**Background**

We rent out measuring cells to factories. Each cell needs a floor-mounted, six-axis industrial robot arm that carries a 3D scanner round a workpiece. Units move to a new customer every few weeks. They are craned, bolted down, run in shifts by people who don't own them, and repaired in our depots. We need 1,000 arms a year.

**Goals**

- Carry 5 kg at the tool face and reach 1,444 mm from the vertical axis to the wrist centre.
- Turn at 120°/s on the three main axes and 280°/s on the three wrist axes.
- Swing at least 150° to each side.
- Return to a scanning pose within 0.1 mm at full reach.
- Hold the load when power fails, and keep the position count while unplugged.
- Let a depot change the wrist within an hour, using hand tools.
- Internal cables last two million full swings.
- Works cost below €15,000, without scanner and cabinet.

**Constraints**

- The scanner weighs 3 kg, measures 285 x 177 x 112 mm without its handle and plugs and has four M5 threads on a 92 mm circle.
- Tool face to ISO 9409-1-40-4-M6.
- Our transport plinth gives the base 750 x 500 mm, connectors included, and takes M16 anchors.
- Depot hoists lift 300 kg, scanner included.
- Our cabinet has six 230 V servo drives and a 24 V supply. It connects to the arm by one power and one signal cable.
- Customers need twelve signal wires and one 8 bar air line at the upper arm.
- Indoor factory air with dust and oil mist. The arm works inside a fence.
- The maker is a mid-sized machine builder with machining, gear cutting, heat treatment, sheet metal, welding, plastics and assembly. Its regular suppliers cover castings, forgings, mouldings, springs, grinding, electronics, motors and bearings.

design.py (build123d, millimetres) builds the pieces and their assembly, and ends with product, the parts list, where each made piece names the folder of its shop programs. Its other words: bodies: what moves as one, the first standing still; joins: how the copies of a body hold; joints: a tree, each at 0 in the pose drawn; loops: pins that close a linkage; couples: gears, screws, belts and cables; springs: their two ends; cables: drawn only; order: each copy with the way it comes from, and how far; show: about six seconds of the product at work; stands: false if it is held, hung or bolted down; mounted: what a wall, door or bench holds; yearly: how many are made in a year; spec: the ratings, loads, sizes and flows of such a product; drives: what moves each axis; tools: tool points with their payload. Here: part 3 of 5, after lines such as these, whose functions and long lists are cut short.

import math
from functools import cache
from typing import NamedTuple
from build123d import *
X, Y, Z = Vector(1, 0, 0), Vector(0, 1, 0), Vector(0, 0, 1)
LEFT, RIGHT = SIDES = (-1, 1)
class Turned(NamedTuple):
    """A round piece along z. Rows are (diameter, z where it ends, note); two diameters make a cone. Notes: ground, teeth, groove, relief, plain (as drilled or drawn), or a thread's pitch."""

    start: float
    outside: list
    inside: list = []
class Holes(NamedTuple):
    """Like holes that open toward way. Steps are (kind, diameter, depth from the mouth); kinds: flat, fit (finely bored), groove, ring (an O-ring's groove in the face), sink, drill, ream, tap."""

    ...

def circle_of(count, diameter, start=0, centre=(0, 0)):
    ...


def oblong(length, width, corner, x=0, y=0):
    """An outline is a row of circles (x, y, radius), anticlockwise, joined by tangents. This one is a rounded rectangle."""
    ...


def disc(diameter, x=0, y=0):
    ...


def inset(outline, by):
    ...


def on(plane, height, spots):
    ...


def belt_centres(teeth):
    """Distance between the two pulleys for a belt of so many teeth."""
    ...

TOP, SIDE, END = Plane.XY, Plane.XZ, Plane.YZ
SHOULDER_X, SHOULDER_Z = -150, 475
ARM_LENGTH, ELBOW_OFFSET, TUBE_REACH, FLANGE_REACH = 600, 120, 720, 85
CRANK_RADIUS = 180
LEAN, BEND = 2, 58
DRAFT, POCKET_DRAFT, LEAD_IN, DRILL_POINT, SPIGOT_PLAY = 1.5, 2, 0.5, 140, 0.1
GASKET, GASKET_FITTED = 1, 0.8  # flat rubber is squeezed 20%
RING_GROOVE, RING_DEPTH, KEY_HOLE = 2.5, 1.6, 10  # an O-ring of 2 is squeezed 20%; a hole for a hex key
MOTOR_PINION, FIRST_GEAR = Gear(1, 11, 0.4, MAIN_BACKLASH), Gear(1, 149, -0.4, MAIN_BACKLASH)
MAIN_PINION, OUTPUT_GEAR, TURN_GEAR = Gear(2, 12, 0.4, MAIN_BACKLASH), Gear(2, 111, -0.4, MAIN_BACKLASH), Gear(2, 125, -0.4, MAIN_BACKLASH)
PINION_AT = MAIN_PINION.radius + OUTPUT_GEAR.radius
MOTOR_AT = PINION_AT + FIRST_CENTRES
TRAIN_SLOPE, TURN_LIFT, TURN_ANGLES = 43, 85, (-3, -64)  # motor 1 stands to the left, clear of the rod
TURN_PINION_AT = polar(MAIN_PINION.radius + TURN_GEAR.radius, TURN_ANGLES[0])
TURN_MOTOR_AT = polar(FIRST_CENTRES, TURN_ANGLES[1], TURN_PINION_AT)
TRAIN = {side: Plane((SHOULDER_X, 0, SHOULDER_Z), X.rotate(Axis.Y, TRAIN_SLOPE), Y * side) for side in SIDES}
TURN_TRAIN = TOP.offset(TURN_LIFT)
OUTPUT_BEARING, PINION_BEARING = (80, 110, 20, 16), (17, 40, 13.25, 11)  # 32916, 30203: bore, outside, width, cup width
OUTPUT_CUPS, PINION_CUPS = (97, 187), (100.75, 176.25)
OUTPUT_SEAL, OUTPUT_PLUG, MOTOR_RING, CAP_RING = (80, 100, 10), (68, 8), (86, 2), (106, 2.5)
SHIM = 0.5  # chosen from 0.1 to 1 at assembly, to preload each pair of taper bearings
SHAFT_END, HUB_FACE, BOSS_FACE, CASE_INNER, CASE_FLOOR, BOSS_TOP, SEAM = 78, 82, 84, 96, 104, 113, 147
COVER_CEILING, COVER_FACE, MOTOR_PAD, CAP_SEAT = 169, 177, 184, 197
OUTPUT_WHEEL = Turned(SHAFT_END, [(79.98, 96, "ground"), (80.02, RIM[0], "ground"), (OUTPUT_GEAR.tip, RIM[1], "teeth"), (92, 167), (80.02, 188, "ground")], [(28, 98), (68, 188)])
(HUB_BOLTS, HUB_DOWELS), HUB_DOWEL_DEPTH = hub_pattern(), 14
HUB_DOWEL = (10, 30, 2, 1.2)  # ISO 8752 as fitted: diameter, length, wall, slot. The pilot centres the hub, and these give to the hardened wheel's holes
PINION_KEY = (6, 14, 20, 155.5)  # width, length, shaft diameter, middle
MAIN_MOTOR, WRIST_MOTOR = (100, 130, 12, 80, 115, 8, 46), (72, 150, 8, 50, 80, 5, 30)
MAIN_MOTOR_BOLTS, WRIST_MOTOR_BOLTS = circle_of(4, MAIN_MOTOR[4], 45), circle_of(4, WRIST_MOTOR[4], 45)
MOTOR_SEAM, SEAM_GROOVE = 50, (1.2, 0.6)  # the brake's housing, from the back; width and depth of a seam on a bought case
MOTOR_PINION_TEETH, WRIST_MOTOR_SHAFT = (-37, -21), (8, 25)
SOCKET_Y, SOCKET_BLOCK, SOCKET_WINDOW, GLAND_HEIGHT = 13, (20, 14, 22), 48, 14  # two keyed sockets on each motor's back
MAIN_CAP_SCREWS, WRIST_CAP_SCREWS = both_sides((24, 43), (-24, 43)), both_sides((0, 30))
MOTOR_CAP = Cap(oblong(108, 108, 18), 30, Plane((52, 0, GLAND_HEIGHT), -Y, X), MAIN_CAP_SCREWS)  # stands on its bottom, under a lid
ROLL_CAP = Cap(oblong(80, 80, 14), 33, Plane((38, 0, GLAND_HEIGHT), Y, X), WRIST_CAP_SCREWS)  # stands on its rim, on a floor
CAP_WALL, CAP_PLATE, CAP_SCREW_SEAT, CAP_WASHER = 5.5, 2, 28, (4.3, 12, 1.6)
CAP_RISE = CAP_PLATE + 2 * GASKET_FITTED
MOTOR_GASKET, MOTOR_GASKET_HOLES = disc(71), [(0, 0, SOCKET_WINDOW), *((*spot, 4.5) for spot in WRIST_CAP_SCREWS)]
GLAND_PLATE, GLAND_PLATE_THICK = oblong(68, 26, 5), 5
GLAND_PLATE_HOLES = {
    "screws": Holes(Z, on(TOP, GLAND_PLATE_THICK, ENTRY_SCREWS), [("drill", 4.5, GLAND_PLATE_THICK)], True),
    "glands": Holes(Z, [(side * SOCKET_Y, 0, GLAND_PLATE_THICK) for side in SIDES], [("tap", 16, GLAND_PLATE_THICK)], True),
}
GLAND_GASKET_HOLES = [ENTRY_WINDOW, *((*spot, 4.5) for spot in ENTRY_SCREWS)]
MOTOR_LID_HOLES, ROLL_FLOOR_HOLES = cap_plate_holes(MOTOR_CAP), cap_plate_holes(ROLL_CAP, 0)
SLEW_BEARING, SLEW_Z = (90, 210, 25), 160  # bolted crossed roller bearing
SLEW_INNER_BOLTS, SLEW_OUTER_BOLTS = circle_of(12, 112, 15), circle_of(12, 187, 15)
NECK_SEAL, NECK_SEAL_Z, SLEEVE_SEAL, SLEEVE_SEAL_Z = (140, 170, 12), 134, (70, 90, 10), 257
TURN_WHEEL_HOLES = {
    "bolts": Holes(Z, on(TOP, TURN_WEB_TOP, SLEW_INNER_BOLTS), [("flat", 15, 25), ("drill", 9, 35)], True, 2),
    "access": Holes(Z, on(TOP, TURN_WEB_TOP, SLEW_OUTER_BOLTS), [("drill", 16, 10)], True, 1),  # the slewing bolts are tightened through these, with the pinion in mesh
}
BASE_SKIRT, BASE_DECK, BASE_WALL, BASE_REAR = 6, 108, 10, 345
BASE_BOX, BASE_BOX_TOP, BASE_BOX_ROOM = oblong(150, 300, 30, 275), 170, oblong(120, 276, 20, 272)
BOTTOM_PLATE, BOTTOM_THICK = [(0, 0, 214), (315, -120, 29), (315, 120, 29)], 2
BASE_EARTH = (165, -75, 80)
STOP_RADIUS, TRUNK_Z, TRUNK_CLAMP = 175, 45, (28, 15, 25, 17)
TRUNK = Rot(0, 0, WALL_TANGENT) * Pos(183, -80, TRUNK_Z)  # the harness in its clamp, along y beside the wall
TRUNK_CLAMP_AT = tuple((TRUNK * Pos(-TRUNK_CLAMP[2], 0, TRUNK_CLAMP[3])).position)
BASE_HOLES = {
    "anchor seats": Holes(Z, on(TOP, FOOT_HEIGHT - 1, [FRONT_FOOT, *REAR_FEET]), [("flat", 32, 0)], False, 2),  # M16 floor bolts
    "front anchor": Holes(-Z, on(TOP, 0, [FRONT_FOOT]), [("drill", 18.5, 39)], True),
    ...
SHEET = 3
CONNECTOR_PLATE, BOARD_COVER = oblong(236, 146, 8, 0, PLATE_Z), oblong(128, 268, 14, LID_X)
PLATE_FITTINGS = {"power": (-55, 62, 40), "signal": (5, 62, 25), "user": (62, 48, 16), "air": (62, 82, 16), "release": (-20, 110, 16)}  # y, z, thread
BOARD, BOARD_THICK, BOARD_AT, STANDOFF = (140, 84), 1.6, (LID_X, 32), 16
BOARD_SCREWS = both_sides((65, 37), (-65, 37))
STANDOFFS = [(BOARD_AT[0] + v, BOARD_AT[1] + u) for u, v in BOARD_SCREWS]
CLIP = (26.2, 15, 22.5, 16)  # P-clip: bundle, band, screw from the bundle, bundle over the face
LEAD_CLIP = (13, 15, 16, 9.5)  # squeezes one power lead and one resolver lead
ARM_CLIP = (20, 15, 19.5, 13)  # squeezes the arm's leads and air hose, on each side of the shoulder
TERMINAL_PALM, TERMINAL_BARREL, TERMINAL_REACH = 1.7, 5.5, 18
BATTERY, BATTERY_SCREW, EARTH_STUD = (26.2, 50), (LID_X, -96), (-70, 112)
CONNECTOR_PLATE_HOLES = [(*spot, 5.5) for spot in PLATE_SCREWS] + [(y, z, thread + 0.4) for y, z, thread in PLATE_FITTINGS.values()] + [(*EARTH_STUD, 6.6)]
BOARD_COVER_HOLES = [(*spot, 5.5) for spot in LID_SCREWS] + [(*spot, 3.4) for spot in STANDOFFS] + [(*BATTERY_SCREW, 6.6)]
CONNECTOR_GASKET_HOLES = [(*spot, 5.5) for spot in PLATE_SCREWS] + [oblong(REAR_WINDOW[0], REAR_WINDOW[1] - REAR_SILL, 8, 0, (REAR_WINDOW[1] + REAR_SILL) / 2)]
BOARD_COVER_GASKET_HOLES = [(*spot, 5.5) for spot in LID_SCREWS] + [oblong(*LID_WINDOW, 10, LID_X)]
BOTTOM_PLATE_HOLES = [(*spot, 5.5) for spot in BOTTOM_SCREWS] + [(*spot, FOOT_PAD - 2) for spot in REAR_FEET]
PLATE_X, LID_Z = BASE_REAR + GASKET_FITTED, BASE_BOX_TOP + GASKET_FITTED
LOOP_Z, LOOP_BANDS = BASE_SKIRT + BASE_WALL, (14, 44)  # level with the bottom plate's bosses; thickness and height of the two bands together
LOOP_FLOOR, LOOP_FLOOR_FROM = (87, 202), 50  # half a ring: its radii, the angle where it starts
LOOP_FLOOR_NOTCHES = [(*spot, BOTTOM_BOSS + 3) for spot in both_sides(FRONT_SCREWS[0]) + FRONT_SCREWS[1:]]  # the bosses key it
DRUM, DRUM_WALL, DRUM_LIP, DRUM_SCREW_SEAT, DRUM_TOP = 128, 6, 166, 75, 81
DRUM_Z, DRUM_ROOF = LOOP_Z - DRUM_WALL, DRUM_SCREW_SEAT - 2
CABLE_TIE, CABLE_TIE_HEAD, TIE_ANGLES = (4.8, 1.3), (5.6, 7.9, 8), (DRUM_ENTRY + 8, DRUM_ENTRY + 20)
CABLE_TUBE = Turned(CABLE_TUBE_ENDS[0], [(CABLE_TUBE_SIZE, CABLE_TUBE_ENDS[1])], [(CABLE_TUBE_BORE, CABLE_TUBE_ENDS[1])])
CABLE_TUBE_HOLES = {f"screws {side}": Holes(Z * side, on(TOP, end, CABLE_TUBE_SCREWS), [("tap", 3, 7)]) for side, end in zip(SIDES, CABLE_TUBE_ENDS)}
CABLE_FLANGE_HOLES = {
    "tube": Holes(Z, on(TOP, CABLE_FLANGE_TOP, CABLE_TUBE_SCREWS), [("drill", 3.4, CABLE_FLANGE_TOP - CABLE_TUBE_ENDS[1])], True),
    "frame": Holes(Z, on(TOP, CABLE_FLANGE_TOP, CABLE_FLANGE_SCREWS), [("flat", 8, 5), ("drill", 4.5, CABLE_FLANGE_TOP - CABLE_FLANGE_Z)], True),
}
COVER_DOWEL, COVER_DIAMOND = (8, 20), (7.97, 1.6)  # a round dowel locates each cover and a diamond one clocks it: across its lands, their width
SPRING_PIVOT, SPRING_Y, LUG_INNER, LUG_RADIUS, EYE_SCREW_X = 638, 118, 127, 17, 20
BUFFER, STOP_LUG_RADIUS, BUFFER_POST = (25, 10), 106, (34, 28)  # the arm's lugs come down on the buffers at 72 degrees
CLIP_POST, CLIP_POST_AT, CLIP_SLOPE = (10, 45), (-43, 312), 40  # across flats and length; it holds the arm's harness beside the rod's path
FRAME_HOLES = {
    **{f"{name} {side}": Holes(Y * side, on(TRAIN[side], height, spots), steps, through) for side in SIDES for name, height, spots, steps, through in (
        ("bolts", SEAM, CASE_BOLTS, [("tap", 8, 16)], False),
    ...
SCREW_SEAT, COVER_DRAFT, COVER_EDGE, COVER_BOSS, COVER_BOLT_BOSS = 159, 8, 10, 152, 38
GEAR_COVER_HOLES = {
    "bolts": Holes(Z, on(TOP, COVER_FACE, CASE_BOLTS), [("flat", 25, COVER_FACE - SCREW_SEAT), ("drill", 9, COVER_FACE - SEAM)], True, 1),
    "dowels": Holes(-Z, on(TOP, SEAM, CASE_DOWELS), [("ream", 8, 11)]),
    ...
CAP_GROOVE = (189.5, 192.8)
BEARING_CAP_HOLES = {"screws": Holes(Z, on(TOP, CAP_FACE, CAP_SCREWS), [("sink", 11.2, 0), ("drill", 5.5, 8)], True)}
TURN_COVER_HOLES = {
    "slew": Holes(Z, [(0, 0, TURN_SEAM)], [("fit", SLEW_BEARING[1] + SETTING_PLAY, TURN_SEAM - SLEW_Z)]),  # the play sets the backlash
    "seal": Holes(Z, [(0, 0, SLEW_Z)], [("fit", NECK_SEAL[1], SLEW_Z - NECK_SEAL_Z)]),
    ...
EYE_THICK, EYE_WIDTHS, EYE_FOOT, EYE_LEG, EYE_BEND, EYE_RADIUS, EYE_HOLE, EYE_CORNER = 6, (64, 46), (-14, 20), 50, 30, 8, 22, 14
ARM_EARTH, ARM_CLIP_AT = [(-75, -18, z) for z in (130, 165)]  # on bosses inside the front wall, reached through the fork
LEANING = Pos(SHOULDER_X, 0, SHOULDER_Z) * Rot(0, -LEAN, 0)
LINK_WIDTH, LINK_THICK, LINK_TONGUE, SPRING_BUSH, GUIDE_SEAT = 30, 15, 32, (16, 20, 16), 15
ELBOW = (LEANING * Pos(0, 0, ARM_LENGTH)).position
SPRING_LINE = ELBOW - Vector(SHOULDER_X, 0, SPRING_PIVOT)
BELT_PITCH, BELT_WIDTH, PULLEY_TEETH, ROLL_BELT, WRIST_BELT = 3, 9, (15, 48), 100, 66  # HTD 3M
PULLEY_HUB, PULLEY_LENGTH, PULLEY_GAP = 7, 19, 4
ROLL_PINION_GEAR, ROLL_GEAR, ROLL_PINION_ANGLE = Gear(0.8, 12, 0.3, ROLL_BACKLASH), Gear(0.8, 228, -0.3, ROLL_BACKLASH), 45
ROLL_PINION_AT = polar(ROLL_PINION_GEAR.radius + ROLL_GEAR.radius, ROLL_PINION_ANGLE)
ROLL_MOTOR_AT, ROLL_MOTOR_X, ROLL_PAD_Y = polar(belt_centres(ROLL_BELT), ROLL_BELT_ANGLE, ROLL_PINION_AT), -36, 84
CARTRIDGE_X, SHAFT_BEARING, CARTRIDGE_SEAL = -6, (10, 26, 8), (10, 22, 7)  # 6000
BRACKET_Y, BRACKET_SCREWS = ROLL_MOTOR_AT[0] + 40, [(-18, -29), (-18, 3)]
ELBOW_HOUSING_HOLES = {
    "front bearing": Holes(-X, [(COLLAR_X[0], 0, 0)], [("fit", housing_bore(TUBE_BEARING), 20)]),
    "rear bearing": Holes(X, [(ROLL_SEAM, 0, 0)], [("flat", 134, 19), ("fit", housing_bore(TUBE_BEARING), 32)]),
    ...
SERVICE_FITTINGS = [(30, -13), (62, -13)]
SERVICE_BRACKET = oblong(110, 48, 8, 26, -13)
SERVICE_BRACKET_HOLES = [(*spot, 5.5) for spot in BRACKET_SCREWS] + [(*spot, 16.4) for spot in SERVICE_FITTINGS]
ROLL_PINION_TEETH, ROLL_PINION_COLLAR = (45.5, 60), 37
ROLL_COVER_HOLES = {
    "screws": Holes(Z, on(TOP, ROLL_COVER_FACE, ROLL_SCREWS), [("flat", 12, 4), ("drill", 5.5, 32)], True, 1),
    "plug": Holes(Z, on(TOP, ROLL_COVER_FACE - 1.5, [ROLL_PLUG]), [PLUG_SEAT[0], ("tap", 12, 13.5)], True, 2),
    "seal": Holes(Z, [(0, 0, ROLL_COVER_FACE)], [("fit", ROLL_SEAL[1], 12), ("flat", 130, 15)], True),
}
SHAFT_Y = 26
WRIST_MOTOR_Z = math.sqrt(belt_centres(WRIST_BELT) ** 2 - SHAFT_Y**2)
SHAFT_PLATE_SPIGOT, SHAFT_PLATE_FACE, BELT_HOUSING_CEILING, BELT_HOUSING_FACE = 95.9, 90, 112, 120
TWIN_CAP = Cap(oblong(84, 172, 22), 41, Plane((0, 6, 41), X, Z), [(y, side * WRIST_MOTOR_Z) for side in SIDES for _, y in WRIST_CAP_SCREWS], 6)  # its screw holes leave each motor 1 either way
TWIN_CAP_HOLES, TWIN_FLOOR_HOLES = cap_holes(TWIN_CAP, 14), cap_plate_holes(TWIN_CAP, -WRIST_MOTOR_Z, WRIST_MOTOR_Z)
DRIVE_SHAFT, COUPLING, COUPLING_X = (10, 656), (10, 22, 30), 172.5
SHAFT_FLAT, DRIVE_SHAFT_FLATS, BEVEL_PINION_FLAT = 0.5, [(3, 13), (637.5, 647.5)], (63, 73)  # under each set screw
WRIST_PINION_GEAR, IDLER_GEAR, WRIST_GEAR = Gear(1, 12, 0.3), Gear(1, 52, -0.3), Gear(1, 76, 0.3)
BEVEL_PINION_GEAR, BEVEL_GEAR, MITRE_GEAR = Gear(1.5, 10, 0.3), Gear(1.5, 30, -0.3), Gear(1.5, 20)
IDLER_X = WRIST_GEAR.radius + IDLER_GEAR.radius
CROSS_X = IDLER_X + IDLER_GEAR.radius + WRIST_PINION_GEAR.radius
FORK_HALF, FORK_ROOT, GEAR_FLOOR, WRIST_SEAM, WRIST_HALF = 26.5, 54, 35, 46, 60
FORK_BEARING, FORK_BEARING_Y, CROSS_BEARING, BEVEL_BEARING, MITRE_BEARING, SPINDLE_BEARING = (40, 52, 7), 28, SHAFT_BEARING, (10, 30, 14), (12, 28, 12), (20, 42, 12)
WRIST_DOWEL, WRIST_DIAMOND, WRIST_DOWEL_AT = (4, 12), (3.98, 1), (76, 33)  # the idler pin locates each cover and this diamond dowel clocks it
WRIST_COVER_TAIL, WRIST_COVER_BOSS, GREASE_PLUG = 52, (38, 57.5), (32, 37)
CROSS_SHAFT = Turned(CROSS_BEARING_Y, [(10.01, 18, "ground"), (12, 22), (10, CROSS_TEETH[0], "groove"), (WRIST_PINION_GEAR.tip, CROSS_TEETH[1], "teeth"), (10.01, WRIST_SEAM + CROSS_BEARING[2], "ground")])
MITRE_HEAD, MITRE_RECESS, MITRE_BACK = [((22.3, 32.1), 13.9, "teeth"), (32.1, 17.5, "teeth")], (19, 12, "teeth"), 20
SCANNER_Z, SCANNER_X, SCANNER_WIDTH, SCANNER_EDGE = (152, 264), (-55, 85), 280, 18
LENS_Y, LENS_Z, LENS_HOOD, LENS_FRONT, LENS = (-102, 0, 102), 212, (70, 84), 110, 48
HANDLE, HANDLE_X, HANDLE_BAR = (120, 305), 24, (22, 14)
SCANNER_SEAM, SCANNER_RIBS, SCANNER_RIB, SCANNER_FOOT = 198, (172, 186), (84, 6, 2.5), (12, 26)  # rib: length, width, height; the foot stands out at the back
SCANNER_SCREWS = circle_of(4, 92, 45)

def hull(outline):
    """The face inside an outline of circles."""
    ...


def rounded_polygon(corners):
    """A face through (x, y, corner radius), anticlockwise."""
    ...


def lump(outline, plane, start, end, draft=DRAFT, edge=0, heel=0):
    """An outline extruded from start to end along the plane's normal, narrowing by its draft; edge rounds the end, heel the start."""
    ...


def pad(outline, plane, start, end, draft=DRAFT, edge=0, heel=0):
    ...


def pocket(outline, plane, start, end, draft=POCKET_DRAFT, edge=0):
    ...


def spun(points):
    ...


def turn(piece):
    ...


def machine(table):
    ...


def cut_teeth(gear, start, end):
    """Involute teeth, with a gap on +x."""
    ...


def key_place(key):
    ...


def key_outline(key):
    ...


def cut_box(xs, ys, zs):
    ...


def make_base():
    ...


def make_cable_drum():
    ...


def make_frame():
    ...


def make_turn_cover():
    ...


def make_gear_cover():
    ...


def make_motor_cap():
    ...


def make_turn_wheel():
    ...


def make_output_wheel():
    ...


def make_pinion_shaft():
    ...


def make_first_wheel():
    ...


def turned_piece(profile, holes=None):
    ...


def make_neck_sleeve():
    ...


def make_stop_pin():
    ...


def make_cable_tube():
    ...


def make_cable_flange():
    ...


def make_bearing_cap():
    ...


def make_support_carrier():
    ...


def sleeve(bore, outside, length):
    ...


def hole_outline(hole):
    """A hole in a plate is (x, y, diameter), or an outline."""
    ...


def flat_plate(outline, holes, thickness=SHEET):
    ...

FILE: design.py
def make_connector_plate():
    return flat_plate(CONNECTOR_PLATE, CONNECTOR_PLATE_HOLES)


def make_board_cover():
    return flat_plate(BOARD_COVER, BOARD_COVER_HOLES)


def make_bottom_plate():
    return flat_plate(BOTTOM_PLATE, BOTTOM_PLATE_HOLES, BOTTOM_THICK)


def make_loop_floor():
    with BuildPart() as floor:
        with BuildSketch():
            Circle(LOOP_FLOOR[1])
            Circle(LOOP_FLOOR[0], mode=Mode.SUBTRACT)
            split(bisect_by=Plane((0, 0, 0), z_dir=Y.rotate(Axis.Z, LOOP_FLOOR_FROM)))
            for notch in LOOP_FLOOR_NOTCHES:
                add(hull(hole_outline(notch)), mode=Mode.SUBTRACT)
        extrude(amount=LOOP_Z - BASE_SKIRT)
    return floor.part


def make_connector_gasket():
    return flat_plate(CONNECTOR_PLATE, CONNECTOR_GASKET_HOLES, GASKET)


def make_board_cover_gasket():
    return flat_plate(BOARD_COVER, BOARD_COVER_GASKET_HOLES, GASKET)


def make_motor_lid():
    return flat_plate(MOTOR_CAP.outline, MOTOR_LID_HOLES, CAP_PLATE)


def make_motor_lid_gasket():
    return flat_plate(MOTOR_CAP.outline, MOTOR_LID_HOLES, GASKET)


def make_roll_cap_floor():
    return flat_plate(ROLL_CAP.outline, ROLL_FLOOR_HOLES, CAP_PLATE)


def make_roll_cap_gasket():
    return flat_plate(ROLL_CAP.outline, ROLL_FLOOR_HOLES, GASKET)


def make_twin_cap_floor():
    return flat_plate(TWIN_CAP.outline, TWIN_FLOOR_HOLES, CAP_PLATE)


def make_twin_cap_gasket():
    return flat_plate(TWIN_CAP.outline, TWIN_FLOOR_HOLES, GASKET)


def make_wrist_motor_gasket():
    return flat_plate(MOTOR_GASKET, MOTOR_GASKET_HOLES, GASKET)


def make_gland_plate_gasket():
    return flat_plate(GLAND_PLATE, GLAND_GASKET_HOLES, GASKET)


def make_gland_plate():
    with BuildPart() as plate:
        pad(GLAND_PLATE, TOP, 0, GLAND_PLATE_THICK, 0)
        machine(GLAND_PLATE_HOLES)
    return plate.part


def make_service_bracket():
    return flat_plate(SERVICE_BRACKET, SERVICE_BRACKET_HOLES)


def make_measurement_board():
    return flat_plate(oblong(*BOARD, 3), [(*spot, 3.2) for spot in BOARD_SCREWS], BOARD_THICK)


def eye_leg(start=0):
    """The outline of the lifting eye beyond its bend, with the sling's hole."""
    wide, narrow = (width / 2 for width in EYE_WIDTHS)
    leg = rounded_polygon([(-wide, start, 0), (wide, start, 0), (narrow, start + EYE_LEG, EYE_CORNER), (-narrow, start + EYE_LEG, EYE_CORNER)])
    return leg - hull(disc(EYE_HOLE, 0, start + EYE_LEG - EYE_HOLE))


def make_lifting_eye():
    hinge = Axis((0, EYE_FOOT[1], EYE_THICK + EYE_RADIUS), X)
    with BuildPart() as eye:
        with BuildSketch():
            with Locations((0, sum(EYE_FOOT) / 2)):
                Rectangle(EYE_WIDTHS[0], EYE_FOOT[1] - EYE_FOOT[0])
            with Locations((-EYE_SCREW_X, 0), (EYE_SCREW_X, 0)):
                Circle(4.5, mode=Mode.SUBTRACT)
        extrude(amount=EYE_THICK)
        revolve(eye.faces().sort_by(Axis.Y)[-1], hinge, EYE_BEND)
        extrude(eye_leg(EYE_FOOT[1]).rotate(hinge, EYE_BEND), amount=EYE_THICK)
    return eye.part


# Bought parts, to their catalogue sizes

SCREW_HEADS = {3: (5.5, 2.5), 4: (7, 3), 5: (8.5, 4), 6: (10, 5), 8: (13, 6), 10: (16, 8)}  # ISO 4762: head, key
RUBBER_GRIP, PLUG_GRIP = 0.06, 1


def cut_socket(top, across, depth):
    extrude(Pos(0, 0, top) * Face(Wire.make_polygon(circle_of(6, across / math.cos(math.pi / 6)))), amount=-depth, dir=Z, mode=Mode.SUBTRACT)


def make_screw(size, length, head="cap"):
    width, key = SCREW_HEADS[size]
    tip = min(0.12 * size, 0.6)
    crown = {
        "cap": [(size / 2, 0), (width / 2, 0), (width / 2, 0.9 * size), (0.45 * width, size)],
        "button": [(size / 2, 0), (0.95 * size, 0), (0.95 * size, 0.08 * size), (0.86 * size, 0.22 * size), (0.38 * size, 0.55 * size)],
        "sunk": [(size / 2, -0.62 * size), (1.12 * size, 0)],
        "set": [(size / 2, 0)],
    }[head]
    with BuildPart() as screw:
        add(spun([(0, -length), (size / 2 - tip, -length), (size / 2, tip - length), *crown, (0, crown[-1][1])]))
        cut_socket(crown[-1][1], key if head == "cap" else 0.55 * size, (0.55 if head == "cap" else 0.4) * size)
    return screw.part


def make_washer_screw():
    with BuildPart() as screw:
        add(Pos(0, 0, 0.8) * make_screw(4, 16))
        pad(disc(9), TOP, 0, 0.8, 0)
    return screw.part


def make_nut(thread, across, height):
    with BuildPart() as nut:
        with BuildSketch():
            RegularPolygon(across / 2, 6, major_radius=False)
            Circle(thread / 2, mode=Mode.SUBTRACT)
        extrude(amount=height)
    return nut.part


def make_lock_nut(thread, outside, width, face):
    with BuildPart() as nut:
        turn(Turned(0, [((face, outside), 0.2 * width), (outside, width)], [(thread, width)]))
        with PolarLocations(outside / 2, 4):
            Box(0.3 * (outside - thread), 0.6 * width, 3 * width, mode=Mode.SUBTRACT)
    return nut.part


def make_dowel(diameter, length):
    r, tip = diameter / 2, diameter / 10
    return spun([(0, 0), (r - tip, 0), (r, tip), (r, length - tip), (r - tip, length), (0, length)])


def make_diamond_dowel(diameter, length, head, land):
    """The upper half is relieved to two lands, which face along y; x points to the round pin."""
    with BuildPart() as pin:
        add(make_dowel(diameter, length))
        with BuildSketch(TOP.offset(length / 2)):
            Circle(diameter)
            with BuildSketch(mode=Mode.SUBTRACT):
                flank = [(land / 2, -math.sqrt(head**2 - land**2) / 2), (0.35 * diameter, 0), (land / 2, math.sqrt(head**2 - land**2) / 2), (0, diameter)]
                Polygon(*flank, *((-x, -y) for x, y in flank), align=None)
                Circle(head / 2, mode=Mode.INTERSECT)
        extrude(amount=length / 2, mode=Mode.SUBTRACT)
    return pin.part


def make_slotted_pin(diameter, length, wall, slot):
    """The slot faces y, the line of the load."""
    with BuildPart() as pin:
        with Locations((0, 0, length / 2)):
            Cylinder(diameter / 2, length)
            chamfer(pin.edges().filter_by(GeomType.CIRCLE), wall / 2)
            Cylinder(diameter / 2 - wall, length, mode=Mode.SUBTRACT)
        cut_box((-slot / 2, slot / 2), (0, diameter), (0, length))
    return pin.part


def make_key(key):
    with BuildPart() as bar:
        pad(key_outline(key), key_place(key), 0, key[0], 0)
    return bar.part


# DIN 471 and 472: groove, groove width, thickness, lug, ring width, plier hole, gap, grams
SHAFT_CIRCLIPS = {10: (9.6, 1.1, 1, 3.3, 1.8, 1.5, 2.4, 0.4), 12: (11.5, 1.1, 1, 3.3, 1.8, 1.7, 3.3, 0.5), 16: (15.2, 1.1, 1, 3.7, 2.2, 1.7, 3.3, 0.8), 25: (23.9, 1.3, 1.2, 4.4, 3, 2, 4.2, 1.9)}
BORE_CIRCLIPS = {30: (31.4, 1.3, 1.2, 4.8, 3, 2, 5.5, 2), 42: (44.5, 1.85, 1.75, 5.9, 4.1, 2.5, 7.1, 5.4), 52: (55, 2.15, 2, 6.7, 4.7, 2.5, 7.6, 9)}


def make_shaft_circlip(size):
    groove, _, thickness, lug, width, hole, gap, _ = SHAFT_CIRCLIPS[size]
    inner, across = groove / 2, gap / 2 + hole
    with BuildPart() as ring:
        with BuildSketch() as flat:
            with Locations((0, 0.2 * width)):
                Circle(inner + 0.8 * width)
            with Locations((-across, -0.6 * inner), (across, -0.6 * inner)):
                Rectangle(2 * hole, inner + lug, align=(Align.CENTER, Align.MAX))
            Circle(inner + lug, mode=Mode.INTERSECT)
            Circle(inner, mode=Mode.SUBTRACT)
            Rectangle(gap, inner + 2 * lug, align=(Align.CENTER, Align.MAX), mode=Mode.SUBTRACT)
            fillet(flat.vertices(), 0.15 * width)
            with Locations(*[(side * across, -math.sqrt((inner + lug - hole) ** 2 - across**2)) for side in SIDES]):
                Circle(hole / 2, mode=Mode.SUBTRACT)
        extrude(amount=thickness)
    return ring.part


def make_bore_circlip(size):
    groove, _, thickness, lug, width, hole, gap, _ = BORE_CIRCLIPS[size]
    outer = groove / 2
    reach, across = outer - lug + hole, gap / 2 + hole
    angle = math.asin(across / reach)
    with BuildPart() as ring:
        with BuildSketch() as flat:
            Circle(outer + width)
            with Locations((0, -0.2 * width)):
                Circle(outer - 0.8 * width, mode=Mode.SUBTRACT)
            with Locations(Rot(0, 0, math.degrees(angle)) * Pos(-gap / 4, -outer)):
                Rectangle(2 * hole + gap / 2, 2 * lug)
            mirror(about=Plane.YZ)
            Circle(outer, mode=Mode.INTERSECT)
            Rectangle(gap, 2 * outer, align=(Align.CENTER, Align.MAX), mode=Mode.SUBTRACT)
            fillet(flat.vertices(), 0.2 * width)
            with Locations(*[(side * across, -reach * math.cos(angle)) for side in SIDES]):
                Circle(hole / 2, mode=Mode.SUBTRACT)
        extrude(amount=thickness)
    return ring.part


def ball_track(bore, outside, width, play, mode):
    """The balls or barrel rollers are drawn as one ring"""
    with Locations((0, 0, width / 2)):
        Torus((bore + outside) / 4, 0.14 * (outside - bore) + play, mode=mode)


def make_inner_ring(bore, outside, width):
    r, land = bore / 2, bore / 2 + 0.16 * (outside - bore)
    with BuildPart() as ring:
        add(spun([(r + 0.3, 0), (land, 0), (land, width), (r + 0.3, width), (r, width - 0.3), (r, 0.3)]))
        ball_track(bore, outside, width, 0, Mode.ADD)
    return ring.part


def make_outer_ring(bore, outside, width):
    """With its two seals."""
    r, land, lip = outside / 2, bore / 2 + 0.16 * (outside - bore) + 0.1, outside / 2 - 0.14 * (outside - bore)
    with BuildPart() as ring:
        add(spun([(land, 0.3), (lip, 0.3), (lip, 0), (r - 0.3, 0), (r, 0.3), (r, width - 0.3), (r - 0.3, width), (lip, width), (lip, width - 0.3), (land, width - 0.3)]))
        ball_track(bore, outside, width, 0.04, Mode.SUBTRACT)
    return ring.part


# By bore: cone width, corner, roller, rollers, angles of cup and roller, apex, apex to roller
TAPER_ROLLERS = {17: (12, 1, 5.4, 14, 13.134, 11.054, -66.056, 74.325), 25: (15, 0.6, 5.2, 19, 15.996, 13.995, -65.17, 74.429), 80: (20, 1, 8, 30, 13, 12, -214.1, 228.5)}


def make_taper_cup(bore, outside, _, cup):
    _, corner, _, _, angle, _, apex, _ = TAPER_ROLLERS[bore]
    with BuildPart() as ring:
        pad(disc(outside), TOP, 0, cup, 0, heel=corner)
        add(Solid.make_cone(*(0.04 + (z - apex) * math.tan(math.radians(angle)) for z in (0, cup)), cup), mode=Mode.SUBTRACT)
    return ring.part


def make_taper_cone(bore, outside, height, _):
    """With its rollers and cage."""
    width, corner, roller, count, angle, lean, apex, reach = TAPER_ROLLERS[bore]
    taper, length, low, high = math.tan(math.radians(angle - lean)), 0.68 * width, height - 0.87 * width, height - 0.19 * width
    small, large = ((z - apex) * math.tan(math.radians(2 * lean - angle)) + 0.05 for z in (low, high))
    cage, flare = (bore + outside) / 4 + 0.2 * roller, 0.41 * width * math.tan(math.radians(lean))
    with BuildPart() as ring:
        with Locations((0, 0, (low + high) / 2)):
            for radius, mode in ((cage, Mode.ADD), (cage - 0.12 * roller, Mode.SUBTRACT)):
                Cone(radius - flare, radius + flare, 0.82 * width, mode=mode)
        with Locations(*[Rot(0, 0, 360 * k / count) * Pos(0, 0, apex) * Rot(0, lean, 0) * Pos(0, 0, reach) for k in range(count)]):
            Cone((reach - length / 2) * taper, (reach + length / 2) * taper, length)
        lip, rib = small + 0.12 * roller, large + 0.35 * roller
        add(spun([(bore / 2, height - width), (lip, height - width), (lip, low), (small, low), (large, high), (rib, high), (rib, height), (bore / 2, height)]))
        fillet(ring.edges().filter_by(GeomType.CIRCLE).group_by(Axis.Z)[-1].sort_by(SortBy.RADIUS)[0], corner)
    return ring.part


def slew_track(gap):
    middle, half = (SLEW_BEARING[0] + SLEW_BEARING[1]) / 4 + gap, SLEW_BEARING[2] / 2
    return [(middle, 0), (middle, half - 7), (middle + 7, half), (middle, half + 7), (middle, 2 * half)]


SLEW_THREADS = {"bolts": Holes(Z, on(TOP, SLEW_BEARING[2], SLEW_INNER_BOLTS), [("tap", 8, SLEW_BEARING[2])], True)}


def make_slew_inner_ring():
    with BuildPart() as ring:
        add(spun([(SLEW_BEARING[0] / 2, 0), *slew_track(-0.02), (SLEW_BEARING[0] / 2, SLEW_BEARING[2])]))
        machine(SLEW_THREADS)
    return ring.part


def make_slew_outer_ring():
    with BuildPart() as ring:
        add(spun([(SLEW_BEARING[1] / 2, 0), *slew_track(0.02), (SLEW_BEARING[1] / 2, SLEW_BEARING[2])]))
        machine({"bolts": Holes(Z, on(TOP, SLEW_BEARING[2], SLEW_OUTER_BOLTS), [("flat", 14, 8.6), ("drill", 9, SLEW_BEARING[2])], True)})
    return ring.part


def make_seal(shaft, outside, width):
    """The air side lies on z = 0; the rubber case is oversize. The lip is drawn as it lies on the shaft"""
    shape = [(0.93, 0), (1, 0.1), (1, 0.9), (0.93, 1), (0.74, 1), (0.72, 0.28), (0.36, 0.28), (0.4, 0.85), (0.25, 0.95), (0, 0.75), (0, 0.68), (0.2, 0.28), (0.22, 0)]
    return spun([(shaft / 2 + u * (outside + RUBBER_GRIP - shaft) / 2, v * width) for u, v in shape])


def make_o_ring(bore, cord):
    return Solid.make_torus((bore + cord) / 2, cord / 2)


def make_sealing_cap(bore, width):
    return turned_piece(Turned(0, [(bore + PLUG_GRIP, width)], [(bore - 4, width - 2), (0, width)]))


def make_key_hole_plug():
    return turned_piece(Turned(-4.5, [(KEY_HOLE + 0.4, 0), ((14, 12), 1.2)], [(KEY_HOLE - 3, -0.5), (0, 1.2)]))


def make_grease_plug():
    return turned_piece(Turned(-6, [(GREASE_PLUG[0] + PLUG_GRIP, 0), ((GREASE_PLUG[1], GREASE_PLUG[1] - 3), 1.5)], [(GREASE_PLUG[0] - 3, -0.5), (0, 1.5)]))


def make_oil_plug():
    with BuildPart() as plug:
        turn(Turned(-9, [(12, 0, 1.5), (17, 3)]))
        cut_socket(3, 6, 6)
    return plug.part


def make_buffer():
    return turned_piece(Turned(-7, [(6, 0, 1), (BUFFER[0], BUFFER[1] - 3), ((BUFFER[0], BUFFER[0] - 5), BUFFER[1])]))


def motor_threads(motor, screws):
    return {"cap": Holes(Z, on(TOP, motor[1], screws), [("tap", 4, 10)])}


def cut_seam(outline, z):
    width, depth = SEAM_GROOVE
    add(lump(inset(outline, -depth), TOP, z, z + width, 0) - lump(inset(outline, depth), TOP, z, z + width, 0), mode=Mode.SUBTRACT)


def make_motor_stator(motor, screws):
    """Flange, fluted case, winding and end shields; the shaft leaves toward -z."""
    square, length, flange, pilot, circle, bolt, rotor = motor
    with BuildPart() as case:
        pad(oblong(square, square, square / 8), TOP, 0, length, 0)
        cut_seam(oblong(square, square, square / 8), length - MOTOR_SEAM)
        pad(disc(pilot), TOP, 0, -2.5, 0)
        for x, y in circle_of(4, circle, 45):
            pocket([(x, y, 1.2 * bolt), (2 * x, 2 * y, 5 * bolt)], TOP, flange, length - flange, 0)
            pocket([(x, y, bolt), (2 * x, 2 * y, bolt)], TOP, flange, length, 0)
            pocket(disc(1.1 * bolt, x, y), TOP, 0, flange, 0)
        add(spun([(0, -3), (0.2 * rotor + 0.03, -3), (0.2 * rotor + 0.03, 14), (rotor / 2 + 0.5, 14), (rotor / 2 + 0.5, length - 58), (0.2 * rotor + 0.03, length - 58), (0.2 * rotor + 0.03, length - 50), (0.35 * square, length - 50), (0.35 * square, length - 24), (0.26 * square, length - 24), (0.26 * square, length - 5), (0, length - 5)]), mode=Mode.SUBTRACT)
        for side in SIDES:
            pad(oblong(*SOCKET_BLOCK[:2], 2, 0, side * SOCKET_Y), TOP, length, length + SOCKET_BLOCK[2], 0)
        machine(motor_threads(motor, screws))
    return case.part


def rotor_rows(motor):
    length, rotor = motor[1], motor[6]
    return [(0.4 * rotor, 14.05), (rotor, length - 58.05), (0.4 * rotor, length - 7)]


def make_main_motor_rotor():
    with BuildPart() as rotor:
        turn(Turned(MOTOR_PINION_TEETH[0], [(MOTOR_PINION.tip, MOTOR_PINION_TEETH[1], "teeth"), ((10, 0.4 * MAIN_MOTOR[6]), -10), *rotor_rows(MAIN_MOTOR)]))
        cut_teeth(MOTOR_PINION, *MOTOR_PINION_TEETH)
    return rotor.part


def make_wrist_motor_rotor():
    shaft, length = WRIST_MOTOR_SHAFT
    with BuildPart() as rotor:
        turn(Turned(-length, [(shaft, -PULLEY_GAP), *rotor_rows(WRIST_MOTOR)]))
        cut_box((shaft / 2 - SHAFT_FLAT, shaft), (-shaft, shaft), (-length, -PULLEY_GAP - 1))
    return rotor.part

def make_motor_brake(motor):
    return turned_piece(Turned(motor[1] - 50, [(0.7 * motor[0], motor[1] - 24)], [(0.4 * motor[6] + 0.2, motor[1] - 24)]))


def make_motor_resolver(motor):
    return turned_piece(Turned(motor[1] - 22, [(0.52 * motor[0], motor[1] - 5)], [(0.4 * motor[6] + 0.6, motor[1] - 5)]))


def pitch_radius(teeth):
    return teeth * BELT_PITCH / (2 * math.pi)


def hub_thread(bore, hub, heights=(PULLEY_HUB / 2,)):
    return {"set screw": Holes(X, [(hub / 2, 0, z) for z in heights], [("tap", 4, (hub - bore) / 2 + 0.6)], True)}


def make_pulley(teeth, bore, hub, flanged):
    crest = pitch_radius(teeth) - 0.38
    with BuildPart() as pulley:
        with BuildSketch(TOP.offset(PULLEY_HUB)):
            Circle(crest)
            with PolarLocations(crest - 0.3, teeth):
                Circle(0.95, mode=Mode.SUBTRACT)
        extrude(amount=PULLEY_LENGTH - PULLEY_HUB)
        pad(disc(hub), TOP, 0, PULLEY_HUB, 0)
        for z in (PULLEY_HUB, PULLEY_LENGTH - 1) if flanged else ():
            pad(disc(2 * crest + 4), TOP, z, z + 1, 0)
        pocket(disc(bore), TOP, 0, PULLEY_LENGTH, 0)
        machine(hub_thread(bore, hub))
    return pulley.part


def make_belt(teeth):
    """Its back and cords, from the small pulley at the origin toward +x; the teeth are left off"""
    pitch_line = [(x, 0, pitch_radius(n)) for x, n in zip((0, belt_centres(teeth)), PULLEY_TEETH)]
    with BuildPart() as belt:
        pad(inset(pitch_line, -0.8), TOP, -BELT_WIDTH / 2, BELT_WIDTH / 2, 0)
        pocket(inset(pitch_line, 0.37), TOP, -BELT_WIDTH, BELT_WIDTH, 0)
    return belt.part


COUPLING_THREADS = hub_thread(*COUPLING[:2], (7, 23))


def make_coupling():
    return turned_piece(Turned(0, [COUPLING[1:]], [COUPLING[::2]]), COUPLING_THREADS)


def make_gland():
    with BuildPart() as gland:
        turn(Turned(-8, [(16, 0, 1.5), (15.2, 5.5), (21, 19), ((21, 15), 25)], [(9, 25)]))
        add(make_nut(9, 19, 3.5))
    return gland.part


def make_bulkhead(thread, height, bore, inside):
    """A socket on a threaded neck; the panel's face is z = 0."""
    return turned_piece(Turned(-inside, [(thread - 4, -12), (thread, 0, 1.5), (thread + 6, 3), (thread + 2, height)], [(0, 4), (bore, height)]))


def make_air_coupling():
    return turned_piece(Turned(-20, [(12, -12), (16, 0, 1.5), (21, 5), (14, 20)], [(8, -8), (6, 8), (8, 20)]))


def make_release_button():
    return turned_piece(Turned(-28, [(13, -12), (16, 0, 1.5), (21, 3), (13, 6)]))


def make_earth_terminal():
    """The screw stands at the origin, and the lead leaves toward +x."""
    with BuildPart() as terminal:
        pad([(0, 0, 5), (10, 0, 2)], TOP, 0, TERMINAL_PALM, 0)
        pad(disc(TERMINAL_BARREL, 0, TERMINAL_BARREL / 2 + 0.1), END, 10, TERMINAL_REACH, 0)
        pocket(disc(6.4), TOP, 0, TERMINAL_PALM, 0)
    return terminal.part


def make_p_clip(bundle, band, reach, height):
    """The screw stands at the origin, and the bundle runs along y."""
    with BuildPart() as clip:
        pad(disc(2 * height, reach, height), SIDE, -band / 2, band / 2, 0)
        pad([(0, 0, band / 2 - 0.5), (reach - 6, 0, band / 2 - 0.5)], TOP, 0, 2, 0)
        pocket(disc(bundle, reach, height), SIDE, -band, band, 0)
        pocket(disc(6.4), TOP, 0, 3, 0)
    return clip.part


def make_cable_tie():
    """Closed round the drum's wall and the two bands, on +x, with its head inside the drum."""
    (width, thickness), top = CABLE_TIE, LOOP_Z + LOOP_BANDS[1]
    inner, outer = math.sqrt((DRUM / 2 - DRUM_WALL)**2 - (width / 2)**2), DRUM / 2 + LOOP_BANDS[0]
    lean = (top - DRUM_Z) * math.tan(math.radians(POCKET_DRAFT))
    held = [(inner, DRUM_Z), (outer, DRUM_Z), (outer - lean, top), (inner - lean, top)]
    with BuildPart() as tie:
        with BuildSketch(SIDE):
            Polygon(*held, align=None)
            offset(amount=thickness)
            Polygon(*held, align=None, mode=Mode.SUBTRACT)
        extrude(amount=width / 2, both=True)
        with Locations((inner - thickness / 2, 0, DRUM_Z)):
            Box(*CABLE_TIE_HEAD, align=(Align.MAX, Align.CENTER, Align.MIN))
    return tie.part


CLIP_POST_STUD, CLIP_POST_THREAD = Turned(-8, [(6, 0, 1)]), {"screw": Holes(Z, [(0, 0, CLIP_POST[1])], [("tap", 6, 12)])}


def make_clip_post():
    with BuildPart() as post:
        with BuildSketch():
            RegularPolygon(CLIP_POST[0] / 2, 6, major_radius=False)
        extrude(amount=CLIP_POST[1])
        turn(CLIP_POST_STUD)
        machine(CLIP_POST_THREAD)
    return post.part


SCANNER_THREADS = {"foot": Holes(-Z, on(TOP, SCANNER_Z[0], SCANNER_SCREWS), [("tap", 5, 10)])}
SCANNER_PLUGS, SCANNER_PLUG_X, SCANNER_SOCKET = [(70, 165), (40, 165)], -75, (10, -80, SCANNER_Z[0] - 8)


def make_scanner():
    back, front = SCANNER_X
    outline = oblong(front - back, SCANNER_WIDTH, 26, (front + back) / 2)
    with BuildPart() as scanner:
        pad(outline, TOP, *SCANNER_Z, 0, SCANNER_EDGE, 8)
        cut_seam(outline, SCANNER_SEAM)
        pad(oblong(4 * SCANNER_FOOT[0], SCANNER_WIDTH - 20, 10, back + SCANNER_FOOT[0]), TOP, SCANNER_Z[0], SCANNER_Z[0] + SCANNER_FOOT[1], 0, 3, 3)
        for y in LENS_Y:
            pad(oblong(*LENS_HOOD, 20, y, LENS_Z), END, front - 30, LENS_FRONT, 3, 4)
            pocket(disc(LENS, y, LENS_Z), END, LENS_FRONT, LENS_FRONT - 10, 15)
        arch = oblong(HANDLE[0], 120, 28, 0, HANDLE[1] - 60)
        with BuildPart():
            pad(arch, END, HANDLE_X - HANDLE_BAR[0] / 2, HANDLE_X + HANDLE_BAR[0] / 2, 0, 4, 4)
            pocket(inset(arch, HANDLE_BAR[1]), END, back, front, 0)
        for side in SIDES:
            pocket(oblong(92, 34, 8, 14, 222), SIDE, side * (SCANNER_WIDTH / 2 + 1), side * (SCANNER_WIDTH / 2 - 3), 30)
            for z in SCANNER_RIBS:
                pad(oblong(*SCANNER_RIB[:2], 2, (front + back) / 2, z), SIDE, side * SCANNER_WIDTH / 2, side * (SCANNER_WIDTH / 2 + SCANNER_RIB[2]), 15)
        for y, z in SCANNER_PLUGS:
            pad(disc(18, y, z), END, back, SCANNER_PLUG_X, 0, 2)
        pad(disc(32, *SCANNER_SOCKET[:2]), TOP, SCANNER_Z[0], SCANNER_SOCKET[2], 0, 2)
        machine(SCANNER_THREADS)
    return scanner.part


# Places

HERE, FLIP = Location(), Rot(180, 0, 0)


def up(z, angle=0):
    return Pos(0, 0, z) * Rot(0, 0, angle)


def facing(point, way, x_dir=None):
    return Plane(origin=point, x_dir=x_dir, z_dir=way).location


def seats(place, holes, depth=0, x_dir=None):
    """Where a screw stands in each of the holes, so far under its mouth."""
    return [place * facing(spot, holes.way, x_dir) * up(-depth) for spot in holes.spots]


def placed(piece, *places):
    return [place * piece for entry in places for place in (entry if isinstance(entry, list) else [entry])]


def each(places, shift):
    return [place * shift for place in places]


def meshing(angle, gear, mate, toward=0):
    """How far the mate is turned, if it lies that way from a gear that is turned by angle."""
    return toward + 180 + 180 / mate.teeth - (angle - toward) * gear.teeth / mate.teeth


SQUEEZED = up((GASKET_FITTED - GASKET) / 2)  # a gasket is drawn at its free thickness, into both faces
SHOULDER = Pos(SHOULDER_X, 0, SHOULDER_Z)
ROD = SHOULDER * Pos(CRANK_RADIUS, 0, 0) * Rot(0, -LEAN, 0)
UPPER = Pos(ELBOW + Z * ELBOW_OFFSET)
TUBE = UPPER * END.location
WRIST = UPPER * Pos(-TUBE_REACH, 0, 0)
HAND = WRIST * Rot(0, BEND, 0)
TOOL = HAND * facing((0, 0, 0), -X, -Z)

CASES = [TRAIN[side].location for side in SIDES]
TRAINS = [(TURN_TRAIN.location, TURN_GEAR, TURN_PINION_AT, TURN_MOTOR_AT, TURN_ANGLES, 180), *((case, OUTPUT_GEAR, (PINION_AT, 0), (MOTOR_AT, 0), (0, 0), 0) for case in CASES)]
PINIONS = [train * Pos(pinion) * up(0, meshing(0, wheel, MAIN_PINION, angles[0])) for train, wheel, pinion, _, angles, _ in TRAINS]
MOTORS = [train * Pos(motor) * up(MOTOR_PAD, plugs) for train, _, _, motor, _, plugs in TRAINS]
ROTORS = [train * Pos(motor) * up(MOTOR_PAD, meshing(meshing(0, wheel, MAIN_PINION, angles[0]), FIRST_GEAR, MOTOR_PINION, angles[1])) for train, wheel, _, motor, angles, _ in TRAINS]
MOTOR_BACKS = each(MOTORS, up(MAIN_MOTOR[1]))
MOTOR_RIMS = each(MOTOR_BACKS, up(MOTOR_CAP.height))
MOTOR_CAPS = each(MOTOR_RIMS, FLIP)
PINION_BEARINGS = [pinion * end for pinion in PINIONS for end in (up(PINION_CUPS[0]), up(PINION_CUPS[1]) * FLIP)]
OUTPUT_BEARINGS = [case * end for case in CASES for end in (up(OUTPUT_CUPS[0]), up(OUTPUT_CUPS[1]) * FLIP)]
COVER_DOWELS = [seats(HERE, holes, COVER_DOWEL[1] / 2, holes.spots[0] - holes.spots[1]) for holes in map(FRAME_HOLES.get, ("turn dowels", "dowels -1", "dowels 1"))]
FITTINGS = {name: facing((PLATE_X + SHEET, y, z), X, Y) for name, (y, z, _) in PLATE_FITTINGS.items()}
EARTH = facing((PLATE_X + SHEET, *EARTH_STUD), X, Y)
SERVICES = [UPPER * facing((x, BRACKET_Y + SHEET, z), Y, X) for x, z in SERVICE_FITTINGS]
BOARD_PLACE = facing((*BOARD_AT, LID_Z - STANDOFF), -Z, Y)
CLIPS = [facing((*BATTERY_SCREW, LID_Z), -Z, Y), *seats(UPPER, ELBOW_HOUSING_HOLES["hose clip"], 0, Z)]
LEAD_CLIPS = [*(Pos(spot) * up(0, -side * 30) for side, spot in zip(SIDES, FRAME_HOLES["clips"].spots)), *seats(UPPER, ELBOW_HOUSING_HOLES["harness clip"], 0, Z)]
CLIP_POST_PLACE = facing(on(SIDE, CASE_INNER, [CLIP_POST_AT])[0], Y, X.rotate(Axis.Y, -CLIP_SLOPE))
ARM_CLIPS = [CLIP_POST_PLACE * up(CLIP_POST[1]), LEANING * facing(ARM_CLIP_AT, X, Y)]
TERMINALS = [EARTH * up(-SHEET, -90) * FLIP, facing(BASE_EARTH, -Z, X), facing(BASE_EARTH, -Z, X) * up(TERMINAL_PALM, -60), LEANING * facing(ARM_EARTH, X, -Z)]
TRUNK_CLAMP_PLACE = facing(TRUNK_CLAMP_AT, -Z, TRUNK.x_axis.direction)
BATTERY_PLACE = CLIPS[0] * facing((CLIP[2], -BATTERY[1] / 2, CLIP[3]), Y)
ROD_EYES = [ROD * facing((0, 0, z), Y, X) for z in (0, ARM_LENGTH)]
STUBS = [facing(ELBOW, Y * side, X) for side in SIDES]
LUGS = [facing((SHOULDER_X, 0, SPRING_PIVOT), Y * side, X * -side) for side in SIDES]
SPRING_FEET = [facing((SHOULDER_X, side * SPRING_Y, SPRING_PIVOT), SPRING_LINE, Y.cross(SPRING_LINE)) for side in SIDES]
SPRING_HEADS = each(SPRING_FEET, up(SPRING_LINE.length) * FLIP)
LINK_PLACE = facing((0, -LINK_THICK / 2, 0), Y, Z)

ROLL_SHAFT = TUBE * Pos(ROLL_PINION_AT) * up(0, meshing(0, ROLL_GEAR, ROLL_PINION_GEAR, ROLL_PINION_ANGLE) + 360 / ROLL_PINION_GEAR.teeth)
WRIST_SIDES = (RIGHT, LEFT)  # axis 5, axis 6
SMALL_MOTORS = [UPPER * facing((ROLL_MOTOR_X, *ROLL_MOTOR_AT), -X, Y), *(TUBE * Pos(0, side * WRIST_MOTOR_Z) * up(BELT_HOUSING_FACE, -side * 90) for side in WRIST_SIDES)]
SMALL_PULLEYS = each(SMALL_MOTORS, up(-PULLEY_GAP) * FLIP)
ROLL_CAP_PLACE, TWIN_CAP_PLACE = SMALL_MOTORS[0] * up(WRIST_MOTOR[1] + CAP_RISE), TUBE * up(BELT_HOUSING_FACE + WRIST_MOTOR[1] + CAP_RISE)
TWIN_CAP_SEATS = [TWIN_CAP_PLACE * Pos(*spot, CAP_SCREW_SEAT) for spot in TWIN_CAP.screws]
ENTRIES = [*each(MOTOR_CAPS, MOTOR_CAP.entry.location), ROLL_CAP_PLACE * ROLL_CAP.entry.location, TWIN_CAP_PLACE * TWIN_CAP.entry.location]
GLAND_PLATES = each(ENTRIES, up(GASKET_FITTED))
CHEEKS = [WRIST * facing((0, 0, 0), Y * side, X) for side in WRIST_SIDES]
WRIST_DOWELS = each(CHEEKS, facing((*WRIST_DOWEL_AT, WRIST_SEAM - WRIST_DOWEL[1] / 2), Z, X * IDLER_X - Vector(WRIST_DOWEL_AT)))
WHEELS = [cheek * up(0, side * BEND) for cheek, side in zip(CHEEKS, WRIST_SIDES)]
IDLER_TURNS = [meshing(side * BEND, WRIST_GEAR, IDLER_GEAR) for side in WRIST_SIDES]
CROSS_TURNS = [meshing(angle, IDLER_GEAR, WRIST_PINION_GEAR) for angle in IDLER_TURNS]
IDLERS = [cheek * Pos(IDLER_X, 0) * up(0, angle) for cheek, angle in zip(CHEEKS, IDLER_TURNS)]
CROSSES = [cheek * Pos(CROSS_X, 0) * up(0, angle) for cheek, angle in zip(CHEEKS, CROSS_TURNS)]
BEVELS = [WRIST * facing((CROSS_X, side * SHAFT_Y, 0), X, Y * -side) * up(0, meshing(-angle, BEVEL_GEAR, BEVEL_PINION_GEAR)) for side, angle in zip(WRIST_SIDES, CROSS_TURNS)]
SHAFTS = each(BEVELS, up(COUPLING_X - CROSS_X))
COUPLINGS = each(SHAFTS, up(-COUPLING[2] / 2))
SHAFT_ENDS = each(BEVELS, up(TUBE_REACH + SHAFT_PLATE_FACE - CROSS_X))
LARGE_PULLEYS = [ROLL_SHAFT * up(CARTRIDGE_X) * FLIP, *SHAFT_ENDS]
SHAFT_BEARINGS = [ROLL_SHAFT * up(CARTRIDGE_X), ROLL_SHAFT * up(ROLL_PINION_COLLAR - SHAFT_BEARING[2]), *each(SHAFT_ENDS, up(-SHAFT_BEARING[2]))]
CROSS_BEARINGS = [cross * up(z) for cross in CROSSES for z in (CROSS_SHAFT.start, WRIST_SEAM)]
SPINDLE_PLACE = TOOL * up(0, 180 / MITRE_GEAR.teeth)
SPINDLE_BEARINGS = [TOOL * up(MITRE_BACK + k * SPINDLE_BEARING[2]) for k in range(2)]

if __name__ == "__main__":
    assembly = Compound(children=[
        HERE * make_base(),  # Base-1
        HERE * make_neck_sleeve(),  # Neck sleeve-1
        seats(HERE, BASE_HOLES["stop pin"], 25)[0] * make_stop_pin(),  # Stop pin-1
        up(BASE_SKIRT - BOTTOM_THICK) * make_bottom_plate(),  # Bottom plate-1
        END.offset(BASE_REAR).location * SQUEEZED * make_connector_gasket(),  # Connector gasket-1
        END.offset(PLATE_X).location * make_connector_plate(),  # Connector plate-1
        *placed(make_screw(5, 10, "button"), *(seats(HERE, BASE_HOLES[name], -SHEET - GASKET_FITTED) for name in ("plate", "lid")), seats(UPPER, ELBOW_HOUSING_HOLES["bracket"], -SHEET), seats(HERE, BASE_HOLES["bottom"], -BOTTOM_THICK)),  # Plate screw
        FITTINGS["power"] * make_bulkhead(40, 26, 34, 26),  # Power socket-1
        FITTINGS["power"] * up(-SHEET) * FLIP * make_nut(40, 46, 5),  # Power socket nut-1
        FITTINGS["signal"] * make_bulkhead(25, 20, 21, 22),  # Signal socket-1
        FITTINGS["signal"] * up(-SHEET) * FLIP * make_nut(25, 30, 3.5),  # Signal socket nut-1
        *placed(make_bulkhead(16, 13, 11, 20), FITTINGS["user"], SERVICES[0]),  # User socket
        *placed(make_air_coupling(), FITTINGS["air"], SERVICES[1]),  # Air coupling
        FITTINGS["release"] * make_release_button(),  # Brake release button-1
        *placed(make_nut(16, 19, 2.8), each([FITTINGS["user"], FITTINGS["air"], FITTINGS["release"], *SERVICES], up(-SHEET) * FLIP)),  # Panel nut
        EARTH * make_screw(6, 16),  # Earth stud-1
        EARTH * up(-SHEET - TERMINAL_PALM) * FLIP * make_nut(6, 10, 5.2),  # Earth nut-1
        *placed(make_earth_terminal(), TERMINALS),  # Earth terminal
        *placed(make_screw(6, 10), each(TERMINALS[2:], up(TERMINAL_PALM))),  # Earth screw
        up(BASE_BOX_TOP) * SQUEEZED * make_board_cover_gasket(),  # Board cover gasket-1
        up(LID_Z) * make_board_cover(),  # Board cover-1
        *placed(make_nut(3, 5.5, STANDOFF), [Pos(*spot, LID_Z - STANDOFF) for spot in STANDOFFS]),  # Standoff
        BOARD_PLACE * make_measurement_board(),  # Measurement board-1
        *placed(make_screw(3, 8), [Pos(*spot, LID_Z + SHEET) for spot in STANDOFFS], [BOARD_PLACE * Pos(*spot, BOARD_THICK) for spot in BOARD_SCREWS]),  # Board screw
        BATTERY_PLACE * sleeve(0, *BATTERY),  # Battery-1
        *placed(make_p_clip(*CLIP), CLIPS),  # P-clip
        *placed(make_p_clip(*LEAD_CLIP), LEAD_CLIPS),  # Lead clip
        TRUNK_CLAMP_PLACE * make_p_clip(*TRUNK_CLAMP),  # Harness clamp-1
        CLIP_POST_PLACE * make_clip_post(),  # Clip post-1
        *placed(make_p_clip(*ARM_CLIP), ARM_CLIPS),  # Arm harness clip
        *placed(make_screw(6, 10), each([*LEAD_CLIPS, CLIPS[1], TRUNK_CLAMP_PLACE, *ARM_CLIPS], up(2))),  # Clip screw
        CLIPS[0] * up(-SHEET) * FLIP * make_screw(6, 12, "button"),  # Battery clip screw-1
        CLIPS[0] * up(2) * make_nut(6, 10, 5.2),  # Battery clip nut-1

        up(SLEW_Z) * make_slew_inner_ring(),  # Slewing bearing inner-1
        up(SLEW_Z) * make_slew_outer_ring(),  # Slewing bearing outer-1
        *placed(make_screw(8, 80), seats(HERE, BASE_HOLES["bearing bolts"])),  # Base bolt
        *placed(make_screw(8, 30), seats(HERE, TURN_COVER_HOLES["slew bolts"], 8.6 - SLEW_BEARING[2])),  # Slewing bolt
        HERE * make_turn_wheel(),  # Turn wheel-1
        *placed(make_screw(8, 20), seats(HERE, TURN_WHEEL_HOLES["bolts"], 25)),  # Turn wheel bolt
        up(NECK_SEAL_Z) * make_seal(*NECK_SEAL),  # Neck seal-1
        up(SLEEVE_SEAL_Z) * FLIP * make_seal(*SLEEVE_SEAL),  # Sleeve seal-1
        HERE * make_turn_cover(),  # Turn cover-1
        *placed(make_screw(8, 25), seats(HERE, TURN_COVER_HOLES["bolts"])),  # Turn cover screw
        HERE * make_frame(),  # Frame-1
        HERE * make_cable_flange(),  # Cable flange-1
        *placed(make_screw(4, 12), seats(HERE, CABLE_FLANGE_HOLES["frame"], CABLE_FLANGE_HOLES["frame"].steps[0][2])),  # Cable flange screw
        HERE * make_cable_tube(),  # Cable tube-1
        HERE * make_cable_drum(),  # Cable drum-1
        *placed(make_screw(3, 10), seats(HERE, CABLE_FLANGE_HOLES["tube"]), seats(HERE, CABLE_TUBE_HOLES["screws -1"], DRUM_SCREW_SEAT - CABLE_TUBE.start)),  # Cable tube screw
        *placed(make_cable_tie(), [up(0, angle) for angle in TIE_ANGLES]),  # Cable tie
        up(BASE_SKIRT) * make_loop_floor(),  # Loop floor-1
        *placed(make_dowel(*COVER_DOWEL), [pair[0] for pair in COVER_DOWELS]),  # Cover dowel
        *placed(make_diamond_dowel(*COVER_DOWEL, *COVER_DIAMOND), [pair[1] for pair in COVER_DOWELS]),  # Cover diamond dowel
        *placed(make_pinion_shaft(), PINIONS),  # Pinion shaft
        *placed(make_key(PINION_KEY), PINIONS),  # Pinion key
        *placed(make_first_wheel(), PINIONS),  # First wheel
        *placed(make_taper_cone(*PINION_BEARING), PINION_BEARINGS),  # Pinion bearing inner
        *placed(make_taper_cup(*PINION_BEARING), PINION_BEARINGS),  # Pinion bearing outer
        *placed(make_output_wheel(), CASES),  # Output wheel
        *placed(make_taper_cone(*OUTPUT_BEARING), OUTPUT_BEARINGS),  # Output bearing inner
        *placed(make_taper_cup(*OUTPUT_BEARING), OUTPUT_BEARINGS),  # Output bearing outer
        *placed(make_seal(*OUTPUT_SEAL), each(CASES, up(BOSS_FACE + 1))),  # Output seal
        *placed(make_screw(10, 35), [case * Pos(*spot, OUTPUT_WHEEL.inside[0][1]) for case in CASES for spot in HUB_BOLTS]),  # Hub bolt
        *placed(make_slotted_pin(*HUB_DOWEL), [case * Pos(*spot, SHAFT_END - HUB_DOWEL_DEPTH) for case in CASES for spot in HUB_DOWELS]),  # Hub dowel
        *placed(sleeve(28, 39.9, SHIM), each(PINIONS, up(PINION_CUPS[1]))),  # Pinion shim
        *placed(sleeve(90, 109.8, SHIM), each(CASES, up(OUTPUT_CUPS[1]))),  # Output shim
        *placed(make_o_ring(*CAP_RING), each(CASES, up(sum(CAP_GROOVE) / 2))),  # Cap O-ring
        *placed(make_o_ring(*MOTOR_RING), each(MOTORS, up(MOTOR_RING[1] / 2 - RING_DEPTH)), each(MOTOR_BACKS, up(RING_DEPTH - MOTOR_RING[1] / 2))),  # Motor O-ring
        *placed(make_sealing_cap(*OUTPUT_PLUG), each(CASES, up(OUTPUT_CUPS[1] - OUTPUT_PLUG[1]))),  # Sealing cap
        *placed(make_gear_cover(), CASES),  # Gear cover
        *placed(make_screw(8, 25), *(seats(case, GEAR_COVER_HOLES["bolts"], COVER_FACE - SCREW_SEAT) for case in CASES)),  # Gear cover screw
        *placed(make_bearing_cap(), CASES),  # Bearing cap
        *placed(make_screw(5, 16, "sunk"), *(seats(case, BEARING_CAP_HOLES["screws"]) for case in CASES)),  # Bearing cap screw
        *placed(make_oil_plug(), seats(HERE, TURN_COVER_HOLES["drain seat"]), seats(HERE, FRAME_HOLES["filler"]), *(seats(case, GEAR_COVER_HOLES["plugs"]) for case in CASES), seats(TUBE, ROLL_COVER_HOLES["plug"]), seats(HERE, TURN_COVER_HOLES["sump plug"]), *(seats(case, GEAR_COVER_HOLES["drains"]) for case in CASES)),  # Oil plug
        *placed(make_motor_stator(MAIN_MOTOR, MAIN_CAP_SCREWS), MOTORS),  # Main motor stator
        *placed(make_main_motor_rotor(), ROTORS),  # Main motor rotor
        *placed(make_motor_brake(MAIN_MOTOR), MOTORS),  # Main motor brake
        *placed(make_motor_resolver(MAIN_MOTOR), MOTORS),  # Main motor resolver

        *placed(make_screw(8, 25), [motor * Pos(*spot, MAIN_MOTOR[2]) for motor in MOTORS for spot in MAIN_MOTOR_BOLTS]),  # Main motor screw
        *placed(make_motor_cap(), MOTOR_CAPS),  # Motor cap
        *placed(make_motor_lid_gasket(), each(MOTOR_RIMS, SQUEEZED)),  # Motor lid gasket
        *placed(make_motor_lid(), each(MOTOR_RIMS, up(GASKET_FITTED))),  # Motor lid
        *placed(make_lifting_eye(), each(LUGS, up(SEAM))),  # Lifting eye
        *placed(make_screw(8, 20), *(seats(HERE, FRAME_HOLES[f"eye {side}"], -EYE_THICK) for side in SIDES)),  # Lifting eye screw
        CASES[1] * make_support_carrier(),  # Support carrier-1
        *placed(make_screw(6, 40), seats(HERE, FRAME_HOLES["carrier"])),  # Carrier screw
